**Kick-off: leak-proof lunch box with its own cutlery**

Commuters and students want to carry soup or stew in a bag, and to eat it where no cutlery is at hand. Our household and gift retailers ask for one rectangular lunch box that does both. We plan on 200,000 a year.

**Use**
- It holds at least 0.9 litre, filled to the brim.
- Closed, it fits a bag pocket of 225 x 145 x 85 mm.
- Empty, with its cutlery, it weighs no more than 220 g.
- The cutlery must cope with both soup and solid food and be at least 110 mm long. The user sees whether it is there, takes it out before opening the food, and finds it clean.
- Whatever holds the food shut takes 10 to 30 N at the fingers, to close and to open. Less would open in a bag; more is too stiff for weak hands.

**Abuse**
- Full of water and upside down, it doesn't leak, even when a hand squeezes it across its width with 30 N.
- Full, it stays shut after a fall of 0.75 m.
- It goes into the freezer at -18 °C, takes food at 90 °C, and survives the dishwasher.

**Hygiene**
- Any seal comes out by hand for washing, and goes back without tools.
- Plastics meet EU 10/2011 for food contact; any rubber meets the food rules of the countries where we sell.

**Cost**
- We aim for 2.40 euros ex works, packed, without tooling. Labour counts at this volume, so question every extra piece and every operation.

The box mates with nothing but itself. Processes and suppliers are open. Please come back with a layout, the reasons for it, and an honest list of what still has to be tested.

# The design

**What a litre of soup asks for**

Upside down, a litre presses on the lid with only 10 N. The harder cases are a hand that bends the walls away from the seal, a fall with some 1.2 kg of box and food (about 9 J from 0.75 m), and hot plastic that creeps while the box stays shut.

Polypropylene suits nearly every piece. It is cheap and light, stands 90 °C food and the dishwasher, and bends far enough for snap fits. Clear polystyrene softens too near 90 °C, and polycarbonate costs more.

**Cutlery on top of the food, not in it**

One spork replaces a spoon and a fork. Inside the tub it could be reached only by opening the food. On edge beside the tub it needs a pocket about 14 mm wide, and the box would still fit the bag at about 142 mm. But the pocket stands where a fastening on the long wall has to swing, and it needs a cover of its own anyway.

So the spork lies in a well in the lid, reached from above. The well's floor is unbroken, and its underside stays 1.3 mm above the rim of the tub, so it takes no food room. The price is height: the raised frame and the cover add 10.5 mm above the lid's rim.

**A soft lip instead of a solid seal**

A solid silicone strip of 50 Shore A (about 2.5 MPa), 5.3 mm high and squeezed 1.5 mm by a 1.5 mm rim, pushes back with 2.5 x 1.5/5.3 x 1.5, about 1 N/mm. Round a rim of 546 mm that is about 550 N, far too much for fingers.

The gasket is therefore a solid back with a slanting lip 1.3 mm thick. I estimate 0.1 N/mm at the same squeeze, or 55 N in all. The back is 5.3 mm wide in a groove of 5 mm, which grips it. A tab pulls it out for washing.

**Four latches**

A snap-on lid saves pieces, but pressing it down in one go takes at least those 55 N, and working round it leaves the user guessing whether it is shut. Two latches on the long walls would leave about 205 mm of rim between catches round each end. Four leave about 86 mm. Bending grows with the fourth power of the span, so two latches would let the same lid section bow some thirty times as far.

The long latches are 83 mm wide and the short ones 46 mm. Each has two lips that hook under catches on the base, and holds about 14 N. The finger pushes 27 to 28 mm from the hinge and the lips sit at 18.5 mm, a leverage of about 1.5. More than 5 mm of space behind the free edge lets a fingertip in.

**A hinge without pins**

Steel pins would mean 800,000 pins and as many insertions a year, which the cost aim rules out. A film hinge moulded with the lid is cheaper still, but it must bend sharply straight from the freezer, and one crack scraps the lid.

Instead, each notch of the lid has a 3 mm bar, and the latch snaps on with two hooks. Their mouths are 2.4 mm wide and face the latch's tip, so the pull of the seal seats the bar in the closed side. The 2.9 mm bores pinch the bar, so that a latch stays where it is put.

With fixed ends and no support between them, a long bar under 14 N would see 14 x 83.6/12 = 98 N mm, or 37 MPa in a 3 mm round. That is above PP's yield. Webs every 19 mm tie the bar to the lid.

**Keeping the latch shut**

The catch's bead sits 0.7 mm behind the crest of the latch's lip. From its latched height the lid can also sink 0.7 mm before the outer wall of its gasket groove meets the base's collar. A 0.3 mm bead would be free after less than half of that travel.

**Walls that can be squeezed**

The gasket's lip rises toward its root, so a rim pushed inward loses squeeze. I estimate that a bare long wall gives about 3 mm under 30 N. There the lip's underside is 1.9 mm higher over the rim's centre line, more than the whole squeeze of 1.5 mm. Four stays inside each long wall therefore meet the lid's groove wall after 0.8 mm, where only 0.2 mm is lost.

The tub's wall is 1.6 mm. At 2.5 mm it would add 453 cm² x 0.09 cm x 0.9 g/cm³ = 37 g and take the box to 227 g, over the limit.

**Cover and spork**

The cover is a separate moulding of clarified, smoke-tinted PP, so the spork shows through it. It rests on a ledge, and four ribs click 0.3 mm into the well's long walls. Its tab stands over a scoop in the frame, with 6.5 mm for a fingertip.

The spork is 123 mm long. Its handle lies 6 mm above the well's floor, so a finger gets under it, between two clips with 0.25 mm barbs.

**How each piece is made**

At 200,000 a year the PP pieces are injection moulded.

- *Base:* a sprue under the floor, and 3° of draft on the tub. The catches sit at the collar's lower edge, on the parting line, so the mould needs no slides.
- *Lid:* an edge gate, and a parting through the hinge bars, whose notches are open above and below. Parts of the mould draw first, so that the cover's grooves and the spork's barbs can strip.
- *Latches:* shut-offs form the slots and two side cores form the hooks.
- *Cover:* gated in the middle, and parted through its ribs.
- *Spork:* gated at the handle's end, so melt runs from thick to thin.
- *Gasket:* compression-moulded silicone, parted away from the sealing face, then post-cured.

Nothing is bought in as a finished part, and there are no screws, metal or glue.

**Assembly**

1. Press the gasket into the lid's groove.
2. Hold each latch 60° down and press it onto its bar from above.
3. Click in the spork, then the cover.
4. Set the lid on the base and close the latches in opposite pairs.

**Check against the brief**

- *Capacity, 0.9 litre:* met. The inside is 104 x 180 mm at the top, 99 x 174 mm at the floor and 57 mm deep, about 1.0 litre.
- *Closed size, 225 x 145 x 85 mm:* met, at 203 x 127.5 x 76.1 mm over latches and cover.
- *Mass, 220 g:* met, at about 190 g.
- *Cutlery:* met for length (123 mm, with 110 mm asked), for sight and for reach before the food is opened. Not shown for soup and solid food: the bowl holds only about 3 ml and the four tines are short, so users have to try both before the spork's shape is released. The cover keeps dust out but isn't watertight, so whether the spork stays clean in a bag is open too, and needs a trial with spills.
- *Force, 10 to 30 N:* missed at the ends of the tolerances. I estimate 12 to 20 N at nominal sizes, but 8 N with the heights 0.3 mm loose and 33 N with them 0.3 mm tight, or up to 50 N if friction is high too. The catches' height has to be set on first samples. That centres the force but doesn't narrow its spread, so the latches' lips must also become springier; by how much has to be worked out together with the second click named below, for the lowest friction as well as the highest, and it may cost some hold in a fall and some squeeze when hot.
- *Leak, upside down and gripped:* to be tested, with warm water as well.
- *Fall of 0.75 m:* missed as it stands. A knock that drives the lid right onto its stop leaves a latch held by little more than hinge friction for that moment. The latches therefore need a second click, against the base's collar, that holds at any height of the lid; its size, and what it adds to the finger's force, have to be worked out. Neither this click nor the springier lips are in the model that follows yet, and both hold up its release. With both in place the fall is to be tested, and again at -18 °C, because PP loses toughness in the cold.
- *Freezer, 90 °C food, dishwasher:* to be tested. When hot and crept, I estimate that the squeeze at the corners falls to 0.6 mm, and springier lips can lower it further.
- *Seal out and back by hand:* to be tested. It has a tab to pull and a chamfered back to press in, but the forces aren't worked out.
- *Food contact:* to be tested on the chosen grades and colours, the plastics to EU 10/2011 and the silicone to the rules of each country of sale, which we ask you to list.
- *Cost, 2.40 euros:* not costed; material, moulding, labour and packing have to be added up before release. Moulded hinges, a base mould without slides and snap assembly serve it.

Two more trade-offs: the cover's ribs and the spork's barbs are shallow so that they strip from the mould, and their hold needs proving. A latch with a loose hinge will droop when open, though it still locks.

design.py (build123d, millimetres) builds the pieces and their assembly, and ends with product, the parts list, where each made piece names the folder of its shop programs. Its other words: bodies: what moves as one, the first standing still; joins: how the copies of a body hold; joints: a tree, each at 0 in the pose drawn; after: joints that move first; holds_by: the pair that keeps a setting, or hand, or load; loose: taken away before the rest moves; stops: copies that meet at the end of a range; order: each copy with the way it comes from, and how far; show: about six seconds of the product at work; bends: pressed aside as the other moves; yearly: how many are made in a year; spec: the ratings, loads, sizes and flows of such a product; turn: leaves its place by turning.

FILE: design.py
"""Lunch box with four latches, and a spork under a cover in the lid."""
from math import radians, sqrt, tan

from build123d import *


DRAFT, RIB_DRAFT = 1, 0.75
PLAY, CLEAR = 0.2, 0.3  # in a fit; where mouldings pass each other

# Lid; an inset is measured from its edge, a height from the top of its rim
LID_W, LID_L, LID_R, LID_EDGE_R, NOTCH_DEPTH = 124.5, 200, 26, 2, 6
FOOT_W, FOOT_L, FOOT_R = 103, 178, 16
FRAME_W, FRAME_L, FRAME_CORNER, FRAME_EDGE_R = 89, 167, 12, 1.5
SCOOP_W, SCOOP_FLOOR, SCOOP_R, SCOOP_BLEND = 26, 16, 9, 2
NICK_X, NICK_L, NICK = 20.5, 6, 0.6  # two nicks in the well's edge beside the scoop
CLIP_Y, CLIP_L, CLIP_T = -4, 8, 1.4
LID_WALL, RIB, SKIRT_H, FRAME_H, SCOOP_DEPTH = 1.8, 1.3, 9, 6, 3.2
WELL_DEPTH, WELL_FILLET, LEDGE_DEPTH, LEDGE_W = 8.5, 0.8, 4.5, 1.5
GROOVE_INSET, GROOVE_W, SEAL_INSET = 7.7, 5, 9.3
CLIP_BARB, CLIP_LEAD, SADDLE_W, SADDLE_Y = 0.25, 1.8, 10, -18

# Gasket: a solid back that the groove grips, and a lip that points away from the food; points are (outward, up)
GASKET_W, GASKET_H, BACK_H, GASKET_CHAMFER, GASKET_R = 5.3, 5.3, 2.2, 0.5, 0.3
SEAL_LIP = [(1.2, -BACK_H), (4.1, -4.5), (4.1, -GASKET_H), (3, -GASKET_H), (0, -3)]
PULL_W, PULL_T, PULL_H = 8, 1.2, 11  # the tab that pulls it out for washing
SQUEEZE = 1.5  # when latched, the lip presses with 0.1 N a mm and all but lies on the back
DIP = 0.7  # further down to the lid's stop; as a latch passes its catch, gasket, lid and collar together give so much

# Hinge: two hooks on the latch snap over a bar that webs tie to the lid; straight out, its heel meets the notch's wall
CURL_R, HEEL_R, HEEL_TAPER, SWING = 3.6, 0.8, 0.6, 90
BAR_D, CURL_DROP, WEB_T, WEB_PITCH = 3, 2.2, 3.6, 19
HOOK_R, HOOK_BORE = 3.1, 2.9  # the hooks pinch the bar, so that a latch stays where it is put
MOUTH, MOUTH_FLARE, MOUTH_ANGLE = 2.4, 30, 30  # the mouth faces the latch's tip, so that every pull seats the bar

# Latches; a reach is measured from the hinge
LATCH_CORNER, BRIDGE = 0.8, 2
GRIP = 18.5  # reach of the lip that hooks under the catch
LONG = dict(width=83, tip=79, reach=27.3, slot_l=37, slot_w=4.4, lip=0, lip_w=32, span=LID_W, turns=(0, 180),
            webs=4, catch_w=29)
SHORT = dict(width=46, tip=44, reach=28.3, slot_l=19, slot_w=4, lip=1.8, lip_w=11.5, span=LID_L, turns=(90, 270),
             webs=2, catch_w=13)
LATCH_T, LATCH_ARCH, LATCH_EDGE_R = 2, 110, 0.5
SPINE_T, SPINE_L, SPINE_DROP = 1.8, 25, 1.6  # ribs below the plate
# A lip's ramp draws the lid down by the catch's bead, which then clicks in 0.7 behind the crest; about 15 N each way
LIP_DROP, LIP_T, RAMP_L, RAMP_ON, RAMP_OFF, CREST_R = 0.8, 3, 5.2, 22, 35, 0.8
CATCH_BEAD, CATCH_T, NOSE_RAMP, NOSE_R, CATCH_CORNER = 1, 1.2, 32, 0.5, 1.2

# Base
BASE_H, BASE_WALL, BASE_DRAFT, BASE_FILLET, RIM_R, COLLAR_R = 60, 1.6, 3, 8, 0.6, 2.4
STAND_INSET, STAND_W, STAND_H, SPRUE_D, SPRUE_H, GUSSET_T = 21, 1.2, 1.4, 2.5, 0.4, 1.1
STAY_T, STAY_GAP, STAY_LEAD = 1, 0.8, 0.7  # ribs inside the long walls, and their play to the lid

# Cover; a height is measured from the top of the frame
COVER_W, COVER_L, COVER_R, SHOULDER = 79, 147, 9.5, 2.5
DOME_W, DOME_L, DOME_R = 63, 132, 1.5
TAB_W, TAB_ROOT, TAB_REACH = 19, 26, 10
GATE_D, GATE_RING, GATE_DEPTH = 2, 3.5, 0.15
COVER_WALL, SHOULDER_H, DOME_H = 1.2, 0.6, 4.5
# Four beads on the long, springy sides of the skirt click into grooves in the well
BEAD_Y, BEAD_L, BEAD_DEPTH, BEAD_CATCH, BEAD_SLOPE, BEAD_LEAD = 52, 14, 2.3, 0.3, 50, 1.6

# Spork; points are (x, y) on its right half
SPORK_END, HANDLE_W, HOLE_D, HOLE_Y, NECK_Y = -65, 14.5, 5, -58.5, 4
SPORK_SIDE = [(9, 15), (14, 26), (17, 38), (15.5, 48), (11.3, 57)]
TINES, TIP_R, ROOT_R = [(7.8, 47.5), (4.2, 59.5), (0, 47.5)], 0.7, 1.1
# Sections: y, height of the underside, its rise at DISH_HALF, thickness; the bowl holds about 3 ml
DISH_HALF, SPORK_EDGE_R = 19, 0.5
DISH = [*[(y, 6, 2, 3) for y in range(-66, 0, 9)],
        (6, 6, 5, 3), (15, 4, 14, 2.8), (24, 1, 15, 2.3), (33, 0.1, 11, 2), (42, 3, 7, 2.1), (51, 8.2, 1, 1.8),
        (60, 9.5, 0.5, 1.2), (69, 9.5, 0.5, 1.2)]

LID_Z = BASE_H + GASKET_H + LID_WALL  # unlatched, the gasket only lies on the rim
LATCHED, PASSING = -SQUEEZE, -SQUEEZE - DIP  # how far the latches draw the lid down from there
HINGE_Z = LID_Z - CURL_R
HINGE_INSET = NOTCH_DEPTH - CLEAR - CURL_R
HEEL, WINDOW_TOP = CURL_R + CLEAR, BAR_D / 2
CATCH_Z = HINGE_Z + LATCHED - GRIP
FLOOR_Z = FRAME_H - WELL_DEPTH
SADDLE_H, HANDLE_RISE, HANDLE_T = DISH[0][1:]
CLIP_GRIP = SADDLE_H + HANDLE_T + HANDLE_RISE * (HANDLE_W / 2 / DISH_HALF) ** 2 - SPORK_EDGE_R * 0.6  # on the handle's rounded edge


def level(z):
    return Plane.XY.offset(z)


def outline(inset, band=0, size=(LID_W, LID_L, LID_R)):
    """The lid's outline set in by inset; with band, a ring of that width inside it."""
    width, length, radius = size
    with BuildSketch() as sketch:
        RectangleRounded(width - 2 * inset, length - 2 * inset, radius - inset)
        if band:
            add(outline(inset + band, size=size), mode=Mode.SUBTRACT)
    return sketch.sketch


def cover_outline(inset):
    return outline(inset, size=(COVER_W, COVER_L, COVER_R))


def drafted(sketch, z0, z1, draft=DRAFT):
    """A prism that narrows from z0 to z1."""
    with BuildPart() as prism:
        extrude(sketch.moved(Pos(Z=z0)), amount=abs(z1 - z0), dir=(0, 0, z1 - z0), taper=draft)
    return prism.part


def hinges(latch, z):
    """Places on the hinge lines of one pair of latches: x points outward, y along the hinge."""
    return [Rot(Z=turn) * Pos(latch["span"] / 2 - HINGE_INSET, 0, z) for turn in latch["turns"]]


def arch(reach):
    """Height of a latch's outer face over its hinge."""
    return CURL_R - LATCH_ARCH + sqrt(LATCH_ARCH**2 - reach**2)


def make_block(width, front, back, z0, z1, draft):
    """A drafted block between two insets, placed from the hinge."""
    with BuildSketch() as block:
        with Locations((HINGE_INSET - back, 0)):
            Rectangle(back - front, width, align=(Align.MIN, Align.CENTER))
    return drafted(block.sketch, z0, z1, draft)


def make_catches(latch):
    """Two ribs with a beaded nose, placed from the hinge; shut, the noses end flush in the slots."""
    root, collar, nose = -SPINE_DROP - BASE_WALL / 2, -SPINE_DROP, arch(GRIP)
    crest = CATCH_BEAD / tan(radians(RAMP_OFF)) - LIP_DROP
    with BuildPart() as catch:
        with BuildSketch(Plane.XZ) as profile:
            Polygon((root, 0), (-LIP_DROP, 0), (crest, -CATCH_BEAD), (nose, (nose - crest) * tan(radians(NOSE_RAMP)) - CATCH_BEAD),
                    (nose, CATCH_T), (0, CATCH_T), (collar, CATCH_T + SPINE_DROP), (root, CATCH_T + SPINE_DROP), align=None)
            fillet(profile.vertices().sort_by(Axis.Y)[0], CREST_R)
            fillet(profile.vertices().group_by(Axis.X)[-1], NOSE_R)
        extrude(amount=latch["catch_w"] / 2, both=True)
        with BuildSketch(), Locations((nose, 0)):
            RectangleRounded(4 * CURL_R, latch["catch_w"], CATCH_CORNER, align=(Align.MAX, Align.CENTER))
        extrude(amount=CURL_R, both=True, mode=Mode.INTERSECT)
    return [Pos(0, side * (latch["slot_l"] + BRIDGE) / 2, -GRIP) * catch.part for side in (-1, 1)]


def make_cup(inset, z0, z1, draft, radius):
    """The lid's outline drawn from z0 to z1, and rounded there."""
    with BuildPart() as cup:
        add(drafted(outline(inset), z0, z1, draft))
        fillet(cup.edges().group_by(Axis.Z)[-1 if z1 > z0 else 0], radius)
    return cup.part


def make_stay():
    """A rib inside the rim, placed from the hinge; it ends below the gasket, and runs out in the tub's draft."""
    face, rim, top = HINGE_INSET - GROOVE_INSET - GROOVE_W + STAY_GAP, HINGE_INSET - SEAL_INSET, BASE_H - 2 * RIM_R
    with BuildPart() as stay:
        for z in (top, BASE_FILLET):
            grow, lean = ((top - z) * tan(radians(draft)) for draft in (RIB_DRAFT, BASE_DRAFT))
            with BuildSketch(level(z)), Locations((face - grow, 0)):
                Rectangle(rim - lean - face + grow, STAY_T + 2 * grow, align=(Align.MIN, Align.CENTER))
        loft(ruled=True)
        chamfer(stay.edges().group_by(Axis.Z)[-1].sort_by(Axis.X)[0], STAY_LEAD)
    return stay.part


def make_base():
    wall, collar, shelf = SEAL_INSET - BASE_WALL / 2, HINGE_INSET + SPINE_DROP, LID_Z + PASSING - SKIRT_H
    with BuildPart() as base:
        # Turned-down collar, whose shelf is the lid's stop
        add(make_cup(collar, CATCH_Z, shelf, RIB_DRAFT, COLLAR_R))
        add(make_cup(collar + BASE_WALL, CATCH_Z, shelf - BASE_WALL, RIB_DRAFT, COLLAR_R - BASE_WALL), mode=Mode.SUBTRACT)
        # Tub, the ring that it stands on, and the stub of its sprue
        add(make_cup(wall, shelf, STAND_H, BASE_DRAFT, BASE_FILLET))
        add(make_cup(wall + BASE_WALL, shelf, STAND_H + BASE_WALL, BASE_DRAFT, BASE_FILLET - BASE_WALL), mode=Mode.SUBTRACT)
        add(drafted(outline(STAND_INSET, STAND_W), STAND_H, 0, BASE_DRAFT))
        with Locations((0, 0, STAND_H)):
            Cylinder(SPRUE_D / 2, 2 * SPRUE_H)
        # Sealing rim
        add(drafted(outline(wall, BASE_WALL), shelf, BASE_H))
        fillet(base.edges().group_by(Axis.Z)[-1], RIM_R)
        # Ribs outside the rim that centre the lid by the wall of its groove
        face, rim = HINGE_INSET - GROOVE_INSET - CLEAR, HINGE_INSET - SEAL_INSET
        with BuildSketch(Plane.XZ):
            Polygon((rim, shelf), (face, shelf), (face, BASE_H - 2 * RIM_R), (rim, BASE_H - PLAY / 2), align=None)
        guide = extrude(amount=GUSSET_T / 2, both=True, mode=Mode.PRIVATE)
        # Catches, and gussets that keep the collar from curling up under their pull
        gusset = make_block(GUSSET_T, collar + BASE_WALL / 2, SEAL_INSET + BASE_WALL / 4, shelf - BASE_WALL / 2, CATCH_Z, RIB_DRAFT)
        for latch in (LONG, SHORT):
            catches = make_catches(latch)
            with Locations(*hinges(latch, HINGE_Z + LATCHED)):
                add(catches)
            with Locations(*hinges(latch, 0)), GridLocations(0, WEB_PITCH, 1, latch["webs"] + 1):
                add(gusset)
            with Locations(*hinges(latch, 0)), GridLocations(0, latch["width"], 1, 2):
                add(guide)
        # Stays meet the inner wall of the lid's groove, so that a grip can't push the long walls off the gasket's lip
        stay = make_stay()
        with Locations(*hinges(LONG, 0)), GridLocations(0, WEB_PITCH, 1, LONG["webs"]):
            add(stay)
    return base.part


def make_bevel(foot, top, z0, z1, wall=0):
    """A bevelled boss from one outline to another; with wall, the room below it."""
    with BuildPart() as boss:
        for shape, z in ((foot, z0), (top, z1)):
            with BuildSketch(level(z - wall)):
                add(shape)
                if wall:
                    offset(amount=-wall * tan(radians(20)), kind=Kind.INTERSECTION)
        loft(ruled=True)
    return boss.part


def make_frame(wall=0):
    with BuildSketch() as top:
        Rectangle(FRAME_W, FRAME_L)
        chamfer(top.vertices(), FRAME_CORNER)
    return make_bevel(outline(0, size=(FOOT_W, FOOT_L, FOOT_R)), top.sketch, 0, FRAME_H, wall)


def make_well(wall=0):
    """The well with its ledge and finger scoop, grown by wall."""
    mouth = (COVER_W + 2 * PLAY, COVER_L + 2 * CLEAR, COVER_R + PLAY)
    with BuildPart() as well:
        add(drafted(outline(-wall, size=mouth), FRAME_H, FRAME_H - LEDGE_DEPTH - wall))
        add(drafted(cover_outline(LEDGE_W - wall), FRAME_H - LEDGE_DEPTH, FLOOR_Z - wall))
        fillet(well.edges().group_by(Axis.Z)[0], WELL_FILLET)
        with BuildSketch(Plane.XZ.offset(DOME_L / 2)) as scoop:
            side = [(SCOOP_FLOOR / 2 + wall / 2, FRAME_H - SCOOP_DEPTH - wall), (SCOOP_W / 2 + 1.5 * wall, FRAME_H)]
            Polygon(*side, *[(-x, z) for x, z in reversed(side)], align=None)
            fillet(scoop.vertices().group_by(Axis.Y)[0], SCOOP_R + wall)
        extrude(amount=(FOOT_L - DOME_L) / 2)
    return well.part


def bead_places(z):
    """Where the four beads of the cover meet the well's walls, with the top of the frame at z: x points outward."""
    wall = COVER_W / 2 + PLAY - BEAD_DEPTH * tan(radians(DRAFT))
    return [Rot(Z=turn) * Pos(wall, y, z - BEAD_DEPTH) for turn in (0, 180) for y in (-BEAD_Y, BEAD_Y)]


def make_bead(length, play=0):
    """A rib with a steep holding face above and a lead-in below; with play, its groove."""
    rise = (BEAD_CATCH + CLEAR) / tan(radians(BEAD_SLOPE))
    with BuildPart() as bead:
        with BuildSketch(Plane.XZ):
            Polygon((-CLEAR, rise), (-CLEAR, -BEAD_LEAD - play), (BEAD_CATCH, 0), align=None)
        extrude(amount=length / 2, both=True)
    return bead.part


def make_hinge_bar(latch):
    back, low = HINGE_INSET - NOTCH_DEPTH - RIB / 2, CURL_R - SKIRT_H + RIB / 2
    with BuildPart() as bar:
        with BuildSketch(Plane.XZ):
            Polygon((0, 0), (back, 0), (back, low), (-BAR_D / 2, low), (-PLAY, -BAR_D / 2), align=None)
        web = extrude(amount=WEB_T / 2, both=True, mode=Mode.PRIVATE)
        with GridLocations(0, WEB_PITCH, 1, latch["webs"]):
            add(web)
        Cylinder(BAR_D / 2, latch["width"] + RIB, rotation=(90, 0, 0))
    return bar.part


def make_cradle():
    """Two barbed clips and a saddle for the spork's handle, placed from the well's floor."""
    x, top = HANDLE_W / 2, CLIP_GRIP + CLIP_LEAD
    with BuildPart() as cradle:
        with BuildSketch(Plane.XZ):
            Polygon((x - PLAY / 2, 0), (x + CLIP_T + PLAY, 0), (x + CLIP_T - PLAY, top), (x + PLAY, top),
                    (x - CLIP_BARB, CLIP_GRIP + CLIP_BARB), (x, CLIP_GRIP), align=None)
        extrude(amount=CLIP_L / 2, both=True)
        mirror(about=Plane.YZ)
        with BuildSketch(Plane.YZ):
            Trapezoid(CLIP_L, top, 90 - 2 * DRAFT, align=(Align.CENTER, Align.MIN))
        extrude(amount=HANDLE_W, both=True, mode=Mode.INTERSECT)
        with BuildSketch(), Locations((0, SADDLE_Y - CLIP_Y)):
            Rectangle(SADDLE_W, CLIP_T)
        extrude(amount=SADDLE_H, taper=DRAFT)
    return cradle.part


def make_lid():
    with BuildPart() as room:  # the underside
        add(drafted(outline(LID_WALL), -SKIRT_H, -LID_WALL))
        add(make_frame(LID_WALL))
        add(make_well(LID_WALL), mode=Mode.SUBTRACT)
        # Walls of the gasket's groove, and cheeks of the notches
        add(drafted(outline(GROOVE_INSET - RIB, GROOVE_W + 2 * RIB), RIB, -SKIRT_H, RIB_DRAFT), mode=Mode.SUBTRACT)
        add(drafted(outline(GROOVE_INSET, GROOVE_W), -SKIRT_H, -LID_WALL, RIB_DRAFT))
        for latch in (LONG, SHORT):
            cheeks = make_block(latch["width"] + 2 * (CLEAR + RIB), LID_WALL / 2, GROOVE_INSET - RIB / 2, 0, -SKIRT_H, RIB_DRAFT)
            with Locations(*hinges(latch, 0)):
                add(cheeks, mode=Mode.SUBTRACT)
    with BuildPart() as lid:
        # Rim and skirt, widest on the hinge line
        add(make_cup(0, -CURL_R, 0, DRAFT, LID_EDGE_R))
        add(drafted(outline(0), -CURL_R, -SKIRT_H))
        add(make_frame())
        fillet(lid.edges().group_by(Axis.Z)[-1], FRAME_EDGE_R)
        add(room.part, mode=Mode.SUBTRACT)
        add(make_well(), mode=Mode.SUBTRACT)
        top = lid.edges().filter_by_position(Axis.Z, FRAME_H - FRAME_EDGE_R / 3, FRAME_H)
        fillet([edge for edge in top if abs(abs(edge.center().X) - SCOOP_W / 2) < CLEAR], SCOOP_BLEND)
        with Locations((0, -COVER_L / 2 - CLEAR, FRAME_H)), GridLocations(2 * NICK_X, 0, 2, 1):
            Cylinder(NICK, NICK_L, rotation=(0, 90, 0), mode=Mode.SUBTRACT)
        groove = make_bead(BEAD_L + 2 * RIB, PLAY)
        with Locations(*bead_places(FRAME_H)):
            add(groove, mode=Mode.SUBTRACT)
        add(make_cradle().moved(Pos(0, CLIP_Y, FLOOR_Z)))
        for latch in (LONG, SHORT):
            notch = [make_block(latch["width"] + 2 * CLEAR, -1, NOTCH_DEPTH, 0, z, -RIB_DRAFT) for z in (SKIRT_H, -SKIRT_H)]
            bar = make_hinge_bar(latch)
            with Locations(*hinges(latch, -CURL_R)):
                add(notch, mode=Mode.SUBTRACT)
                add(bar)
    return lid.part


def make_gasket():
    inside = GROOVE_INSET + (GROOVE_W + GASKET_W) / 2
    with BuildPart() as gasket:
        with BuildSketch(Plane.XZ) as profile:
            with Locations((LID_W / 2 - inside, 0)):
                Polygon((0, 0), (GASKET_W, 0), (GASKET_W, -BACK_H), *SEAL_LIP, align=None)
            fillet(profile.vertices().group_by(Axis.X)[1], GASKET_R)
            chamfer(profile.vertices().group_by(Axis.Y)[-1], GASKET_CHAMFER)
        sweep(path=outline(inside).wire())
        with BuildSketch(level(-BACK_H)), Locations((0, inside - LID_L / 2 - CLEAR - PULL_T / 2)):
            SlotOverall(PULL_W, PULL_T)
        extrude(amount=BACK_H - PULL_H)
    return gasket.part


def slots(latch):
    """A latch's two slots, which its lips partly fill."""
    with BuildSketch() as sketch:
        with GridLocations(0, latch["slot_l"] + BRIDGE, 1, 2):
            with Locations((GRIP + latch["lip"] - latch["slot_w"] / 2, 0)):
                SlotOverall(latch["slot_l"], latch["slot_w"], rotation=90)
            with Locations((GRIP, 0)):
                Rectangle(2 * CATCH_BEAD, latch["lip_w"])  # room for the catch's bead over the lip
    return sketch.sketch


def hook_start(latch):
    """The hooks lie outside the last webs."""
    return ((latch["webs"] - 1) * WEB_PITCH + WEB_T) / 2 + 2 * CLEAR


def hook_room():
    """The bore of a hook, with its flared mouth."""
    throat, flare = MOUTH / 2, (CURL_R - BAR_D / 2) * tan(radians(MOUTH_FLARE))
    side = [(0, throat), (BAR_D / 2, throat), (CURL_R, throat + flare)]
    with BuildSketch() as room:
        Circle(HOOK_BORE / 2)
        Polygon(*side, *[(x, -y) for x, y in reversed(side)], align=None, rotation=-MOUTH_ANGLE)
    return room.sketch

def make_latch(latch):
    """The hinge is the y axis, and the plate points along x."""
    width, reach, pitch = latch["width"], latch["reach"], latch["slot_l"] + BRIDGE
    with BuildSketch() as plate:
        with Locations((0, CURL_R - LATCH_ARCH)):
            Circle(LATCH_ARCH)
            Circle(LATCH_ARCH - LATCH_T, mode=Mode.SUBTRACT)
        Rectangle(reach, reach, align=(Align.MIN, Align.CENTER), mode=Mode.INTERSECT)
        fillet(plate.vertices().group_by(Axis.X)[-1], LATCH_EDGE_R)
    with BuildPart() as part:
        # Arched plate with a heel, and a curl that bears on the bar between the webs
        with BuildSketch(Plane.XZ) as profile:
            Circle(CURL_R)
            Polygon((0, 0), (0, CURL_R), (-HEEL, CURL_R), (-HEEL, WINDOW_TOP), (-CURL_R, 0), align=None)
            fillet(profile.vertices().sort_by_distance((-HEEL, CURL_R))[0], HEEL_R)
            with Locations((0, -CURL_DROP)):
                Rectangle(2 * CURL_R, 2 * CURL_R, align=(Align.MAX, Align.MIN), mode=Mode.INTERSECT)
            Circle((BAR_D + PLAY) / 2, mode=Mode.SUBTRACT)
            Rectangle(BAR_D + PLAY, CURL_R, align=(Align.CENTER, Align.MAX), mode=Mode.SUBTRACT)
            add(plate.sketch)
        extrude(amount=width / 2, both=True)
        with BuildSketch(level(WINDOW_TOP)):
            Rectangle(2 * HEEL, 2 * width, align=(Align.MAX, Align.CENTER))
            with GridLocations(0, WEB_PITCH, 1, latch["webs"] - 1):
                Rectangle(2 * HEEL, WEB_PITCH - WEB_T - 4 * CLEAR, align=(Align.MAX, Align.CENTER), mode=Mode.SUBTRACT)
        extrude(amount=-CURL_R - CURL_DROP, taper=-DRAFT, mode=Mode.SUBTRACT)
        # Hooks
        with BuildSketch(Plane.XZ.offset(hook_start(latch))):
            Circle(HOOK_R)
            Rectangle(2 * HOOK_R, LATCH_T, align=(Align.CENTER, Align.MIN))
            add(hook_room(), mode=Mode.SUBTRACT)
        hook = extrude(amount=width / 2 - hook_start(latch), mode=Mode.PRIVATE)
        add([hook, hook.mirror(Plane.XZ)])
        # Three spines carry a finger's force past the slots, and meet the base's collar
        with BuildSketch(Plane.XZ):
            Polygon((SPINE_L / 2, -SPINE_DROP), (SPINE_L, -SPINE_DROP), *[(x, arch(x) - LATCH_T / 2) for x in (SPINE_L, CURL_R)], align=None)
        spine = extrude(amount=SPINE_T / 2, both=True, mode=Mode.PRIVATE)
        with GridLocations(0, pitch, 1, 3):
            add(spine)
        # Tapered outline and slots
        with BuildSketch(level(CURL_R + 1)) as plan:
            side = [(reach, latch["tip"] / 2), (BAR_D, width / 2), (0, width / 2), (-2 * CURL_R, width / 2 - 2 * HEEL_TAPER)]
            Polygon(*side, *[(x, -y) for x, y in reversed(side)], align=None)
            fillet(plan.vertices().group_by(Axis.X)[-1], LATCH_CORNER)
        extrude(amount=-3 * CURL_R, taper=RIB_DRAFT, mode=Mode.INTERSECT)
        extrude(slots(latch), amount=CURL_R, both=True, mode=Mode.SUBTRACT)
        # Lips; their ramps lie below the plate
        top, toe = CATCH_BEAD / tan(radians(RAMP_OFF)), RAMP_L * tan(radians(RAMP_ON))
        with BuildSketch(Plane.XZ.offset(pitch / 2)) as section:
            with Locations((GRIP, -LIP_DROP)):
                Polygon((0, 0), (toe, -RAMP_L), (LIP_T - CLEAR, -RAMP_L), (LIP_T, top), (CATCH_BEAD, top), align=None)
            fillet(section.vertices().sort_by(Axis.X)[0], CREST_R)
        lip = extrude(amount=latch["lip_w"] / 2, both=True, mode=Mode.PRIVATE)
        add([lip, lip.mirror(Plane.XZ)])
    return part.part


def make_long_latch():
    return make_latch(LONG)


def make_short_latch():
    return make_latch(SHORT)


def make_dome(wall=0):
    """The cover without its tab, as a solid; with wall, the room in it."""
    with BuildPart() as dome:
        if wall:
            add(drafted(cover_outline(wall), -LEDGE_DEPTH, SHOULDER_H - wall))
        else:  # widest at the beads
            add(drafted(cover_outline(0), -BEAD_DEPTH, -LEDGE_DEPTH, 2 * DRAFT))
            add(drafted(cover_outline(0), -BEAD_DEPTH, SHOULDER_H, 0))
        add(make_bevel(cover_outline(SHOULDER), outline(0, size=(DOME_W, DOME_L, DOME_R)), SHOULDER_H, DOME_H, wall))
        # Root of the tab, with sloping sides
        for y, top, inset in ((DOME_L / 2 - wall, TAB_ROOT, wall), (COVER_L / 2 - 1.1 * wall, TAB_W, wall / 2)):
            with BuildSketch(Plane.XZ.offset(y)):
                side = [(TAB_ROOT / 2 - inset, SHOULDER_H - wall), (top / 2 - inset, DOME_H - wall)]
                Polygon(*side, *[(-x, z) for x, z in reversed(side)], align=None)
        loft(ruled=True)
    return dome.part


def make_cover():
    bead = make_bead(BEAD_L)
    with BuildPart() as cover:
        add(make_dome())
        with Locations(*bead_places(0)):
            add(bead)
        with BuildSketch(level(DOME_H)):
            with Locations((0, -COVER_L / 2 - TAB_REACH + TAB_W / 2)):
                Circle(TAB_W / 2)
                Rectangle(TAB_W, TAB_W / 4, align=(Align.CENTER, Align.MIN))
        extrude(amount=-COVER_WALL)
        add(make_dome(COVER_WALL), mode=Mode.SUBTRACT)
        # Ring that the gate's bush leaves
        with BuildSketch(level(DOME_H)):
            Circle(GATE_RING / 2)
            Circle(GATE_D / 2, mode=Mode.SUBTRACT)
        extrude(amount=-GATE_DEPTH, mode=Mode.SUBTRACT)
    return cover.part


def make_spork():
    with BuildPart() as spork:
        # Dished blank: a thick handle that sinks into a thin, deep bowl
        for y, z, rise, thick in DISH:
            with BuildSketch(Plane.XZ.offset(-y)):
                with BuildLine():
                    below, above = [Bezier((-DISH_HALF, h + rise), (0, h - rise), (DISH_HALF, h + rise)) for h in (z, z + thick)]
                    Line(below @ 0, above @ 0)
                    Line(below @ 1, above @ 1)
                make_face()
        loft()
        with BuildSketch() as plan:
            with BuildLine():
                x = HANDLE_W / 2
                RadiusArc((0, SPORK_END), (x, SPORK_END + x), -x)
                Line((x, SPORK_END + x), (x, NECK_Y))
                Spline((x, NECK_Y), *SPORK_SIDE, tangents=((0, 1), (-1, 2)))
                Polyline(SPORK_SIDE[-1], *TINES)
                mirror(about=Plane.YZ)
            make_face()
            fillet(plan.vertices().group_by(Axis.Y)[-3], ROOT_R)
            fillet(plan.vertices().sort_by(Axis.Y)[-4:], TIP_R)
            with Locations((0, HOLE_Y)):
                Circle(HOLE_D / 2, mode=Mode.SUBTRACT)
        extrude(amount=2 * WELL_DEPTH, both=True, mode=Mode.INTERSECT)
        fillet([edge for face in spork.faces().sort_by(SortBy.AREA)[-2:] for edge in face.edges()], SPORK_EDGE_R)
    return spork.part


if __name__ == "__main__":
    long_latch, short_latch = make_long_latch(), make_short_latch()
    assembly = Compound(children=[
        make_base(),  # Base-1
        Pos(Z=LID_Z) * make_lid(),  # Lid-1
        Pos(Z=LID_Z - LID_WALL) * make_gasket(),  # Gasket-1
        *[place * long_latch for place in hinges(LONG, HINGE_Z)],  # Long latch
        *[place * short_latch for place in hinges(SHORT, HINGE_Z)],  # Short latch
        Pos(Z=LID_Z + FLOOR_Z) * make_spork(),  # Spork-1
        Pos(Z=LID_Z + FRAME_H) * make_cover(),  # Cover-1
    ])

UP = [0, 0, 1]
LID_LIFT, COVER_LIFT, SPORK_LIFT = 50, 60, 30
LATCHES = dict(zip(("right latch", "left latch", "back latch", "front latch"),
                   zip(("Long latch-1", "Long latch-2", "Short latch-1", "Short latch-2"), hinges(LONG, HINGE_Z) + hinges(SHORT, HINGE_Z))))

product = {
    "name": "Lunch box with spork",
    "yearly": 200000,
    "pieces": {
        "Base": {"folder": "base", "material": "PP", "finish": "#d6d3cf plastic"},
        "Lid": {"folder": "lid", "material": "PP", "finish": "#d6d3cf plastic"},
        "Gasket": {"folder": "gasket", "material": "silicone", "finish": "white rubber"},  # food grade, 50 Shore A, post-cured
        "Long latch": {"folder": "long_latch", "material": "PP", "finish": "#8a9f5c plastic"},
        "Short latch": {"folder": "short_latch", "material": "PP", "finish": "#8a9f5c plastic"},
        "Spork": {"folder": "spork", "material": "PP", "finish": "#8a9f5c plastic"},
        "Cover": {"folder": "cover", "material": "PP", "finish": "#2a2d2f clear tinted plastic"},  # a clarified grade
    },
    "bodies": {"base": ["Base-1"], "lid": ["Lid-1", "Gasket-1"], "cover": ["Cover-1"], "spork": ["Spork-1"],
               **{name: [copy] for name, (copy, _) in LATCHES.items()}},
    "joins": [["Gasket-1", "Lid-1", "press"], ["Cover-1", "Lid-1", "snap"], ["Spork-1", "Lid-1", "snap"],
              *[[copy, "Lid-1", "snap"] for copy, _ in LATCHES.values()]],
    "joints": [
        {"name": "lid", "type": "slide", "on": "base", "moves": "lid", "at": [0, 0, LID_Z], "axis": UP, "range": [PASSING, LID_LIFT], "loose": True},
        *[{"name": name, "type": "hinge", "on": "lid", "moves": name, "at": place.position, "axis": place.y_axis.direction,
           "range": [0, SWING], "holds_by": [copy, "Lid-1"], "after": {"lid": PASSING}} for name, (copy, place) in LATCHES.items()],
        # Cover and spork are snapped in, and are peeled out from one end before they come free
        {"name": "cover", "type": "slide", "on": "lid", "moves": "cover", "at": [0, 0, LID_Z + FRAME_H], "axis": UP, "range": [0, COVER_LIFT],
         "loose": True, "holds_by": ["Cover-1", "Lid-1"]},
        {"name": "spork", "type": "slide", "on": "lid", "moves": "spork", "at": [0, CLIP_Y, LID_Z], "axis": UP, "range": [0, SPORK_LIFT],
         "loose": True, "holds_by": ["Spork-1", "Lid-1"], "after": {"cover": COVER_LIFT}},
    ],
    "bends": [["Gasket-1", "Base-1"]],
    "stops": [stop for name, (copy, _) in LATCHES.items() for stop in (
        {"joint": name, "at": 0, "between": [copy, "Lid-1"]}, {"joint": name, "at": SWING, "between": [copy, "Base-1"]})],
    "order": [
        {"put": ["Base-1"]},
        {"group": "lid", "steps": [
            {"put": ["Lid-1"]},
            {"put": ["Gasket-1"], "from": [0, 0, -1], "travel": 15},
            *[{"put": [copy], "turn": {"at": place.position, "axis": place.y_axis.direction, "angle": SWING - MOUTH_ANGLE},
               "from": UP, "travel": 15} for copy, place in LATCHES.values()],
            {"put": ["Spork-1"], "from": UP, "travel": 20},
            {"put": ["Cover-1"], "from": UP, "travel": 20}]},
        {"put": ["@lid"], "from": UP, "travel": 30},
    ],
    "spec": {"size": [253, 175, None], "grams": 190},
    "show": [
        {"move": {"lid": PASSING}, "seconds": 0.1},
        {"move": {"right latch": SWING, "left latch": SWING}, "seconds": 0.6},
        {"move": {"back latch": SWING, "front latch": SWING}, "seconds": 0.6},
        {"move": {"lid": LATCHED}, "seconds": 0.1},
        {"move": {"cover": COVER_LIFT}, "seconds": 0.7},
        {"move": {"spork": SPORK_LIFT}, "seconds": 0.6},
        {"move": {"spork": 0}, "seconds": 0.5},
        {"move": {"cover": 0}, "seconds": 0.5},
        {"move": {"lid": PASSING}, "seconds": 0.1},
        {"move": {name: 0 for name in LATCHES}, "seconds": 0.7},
        {"move": {"lid": LID_LIFT}, "seconds": 0.9},
        {"move": {"lid": 0}, "seconds": 0.7},
    ],
}
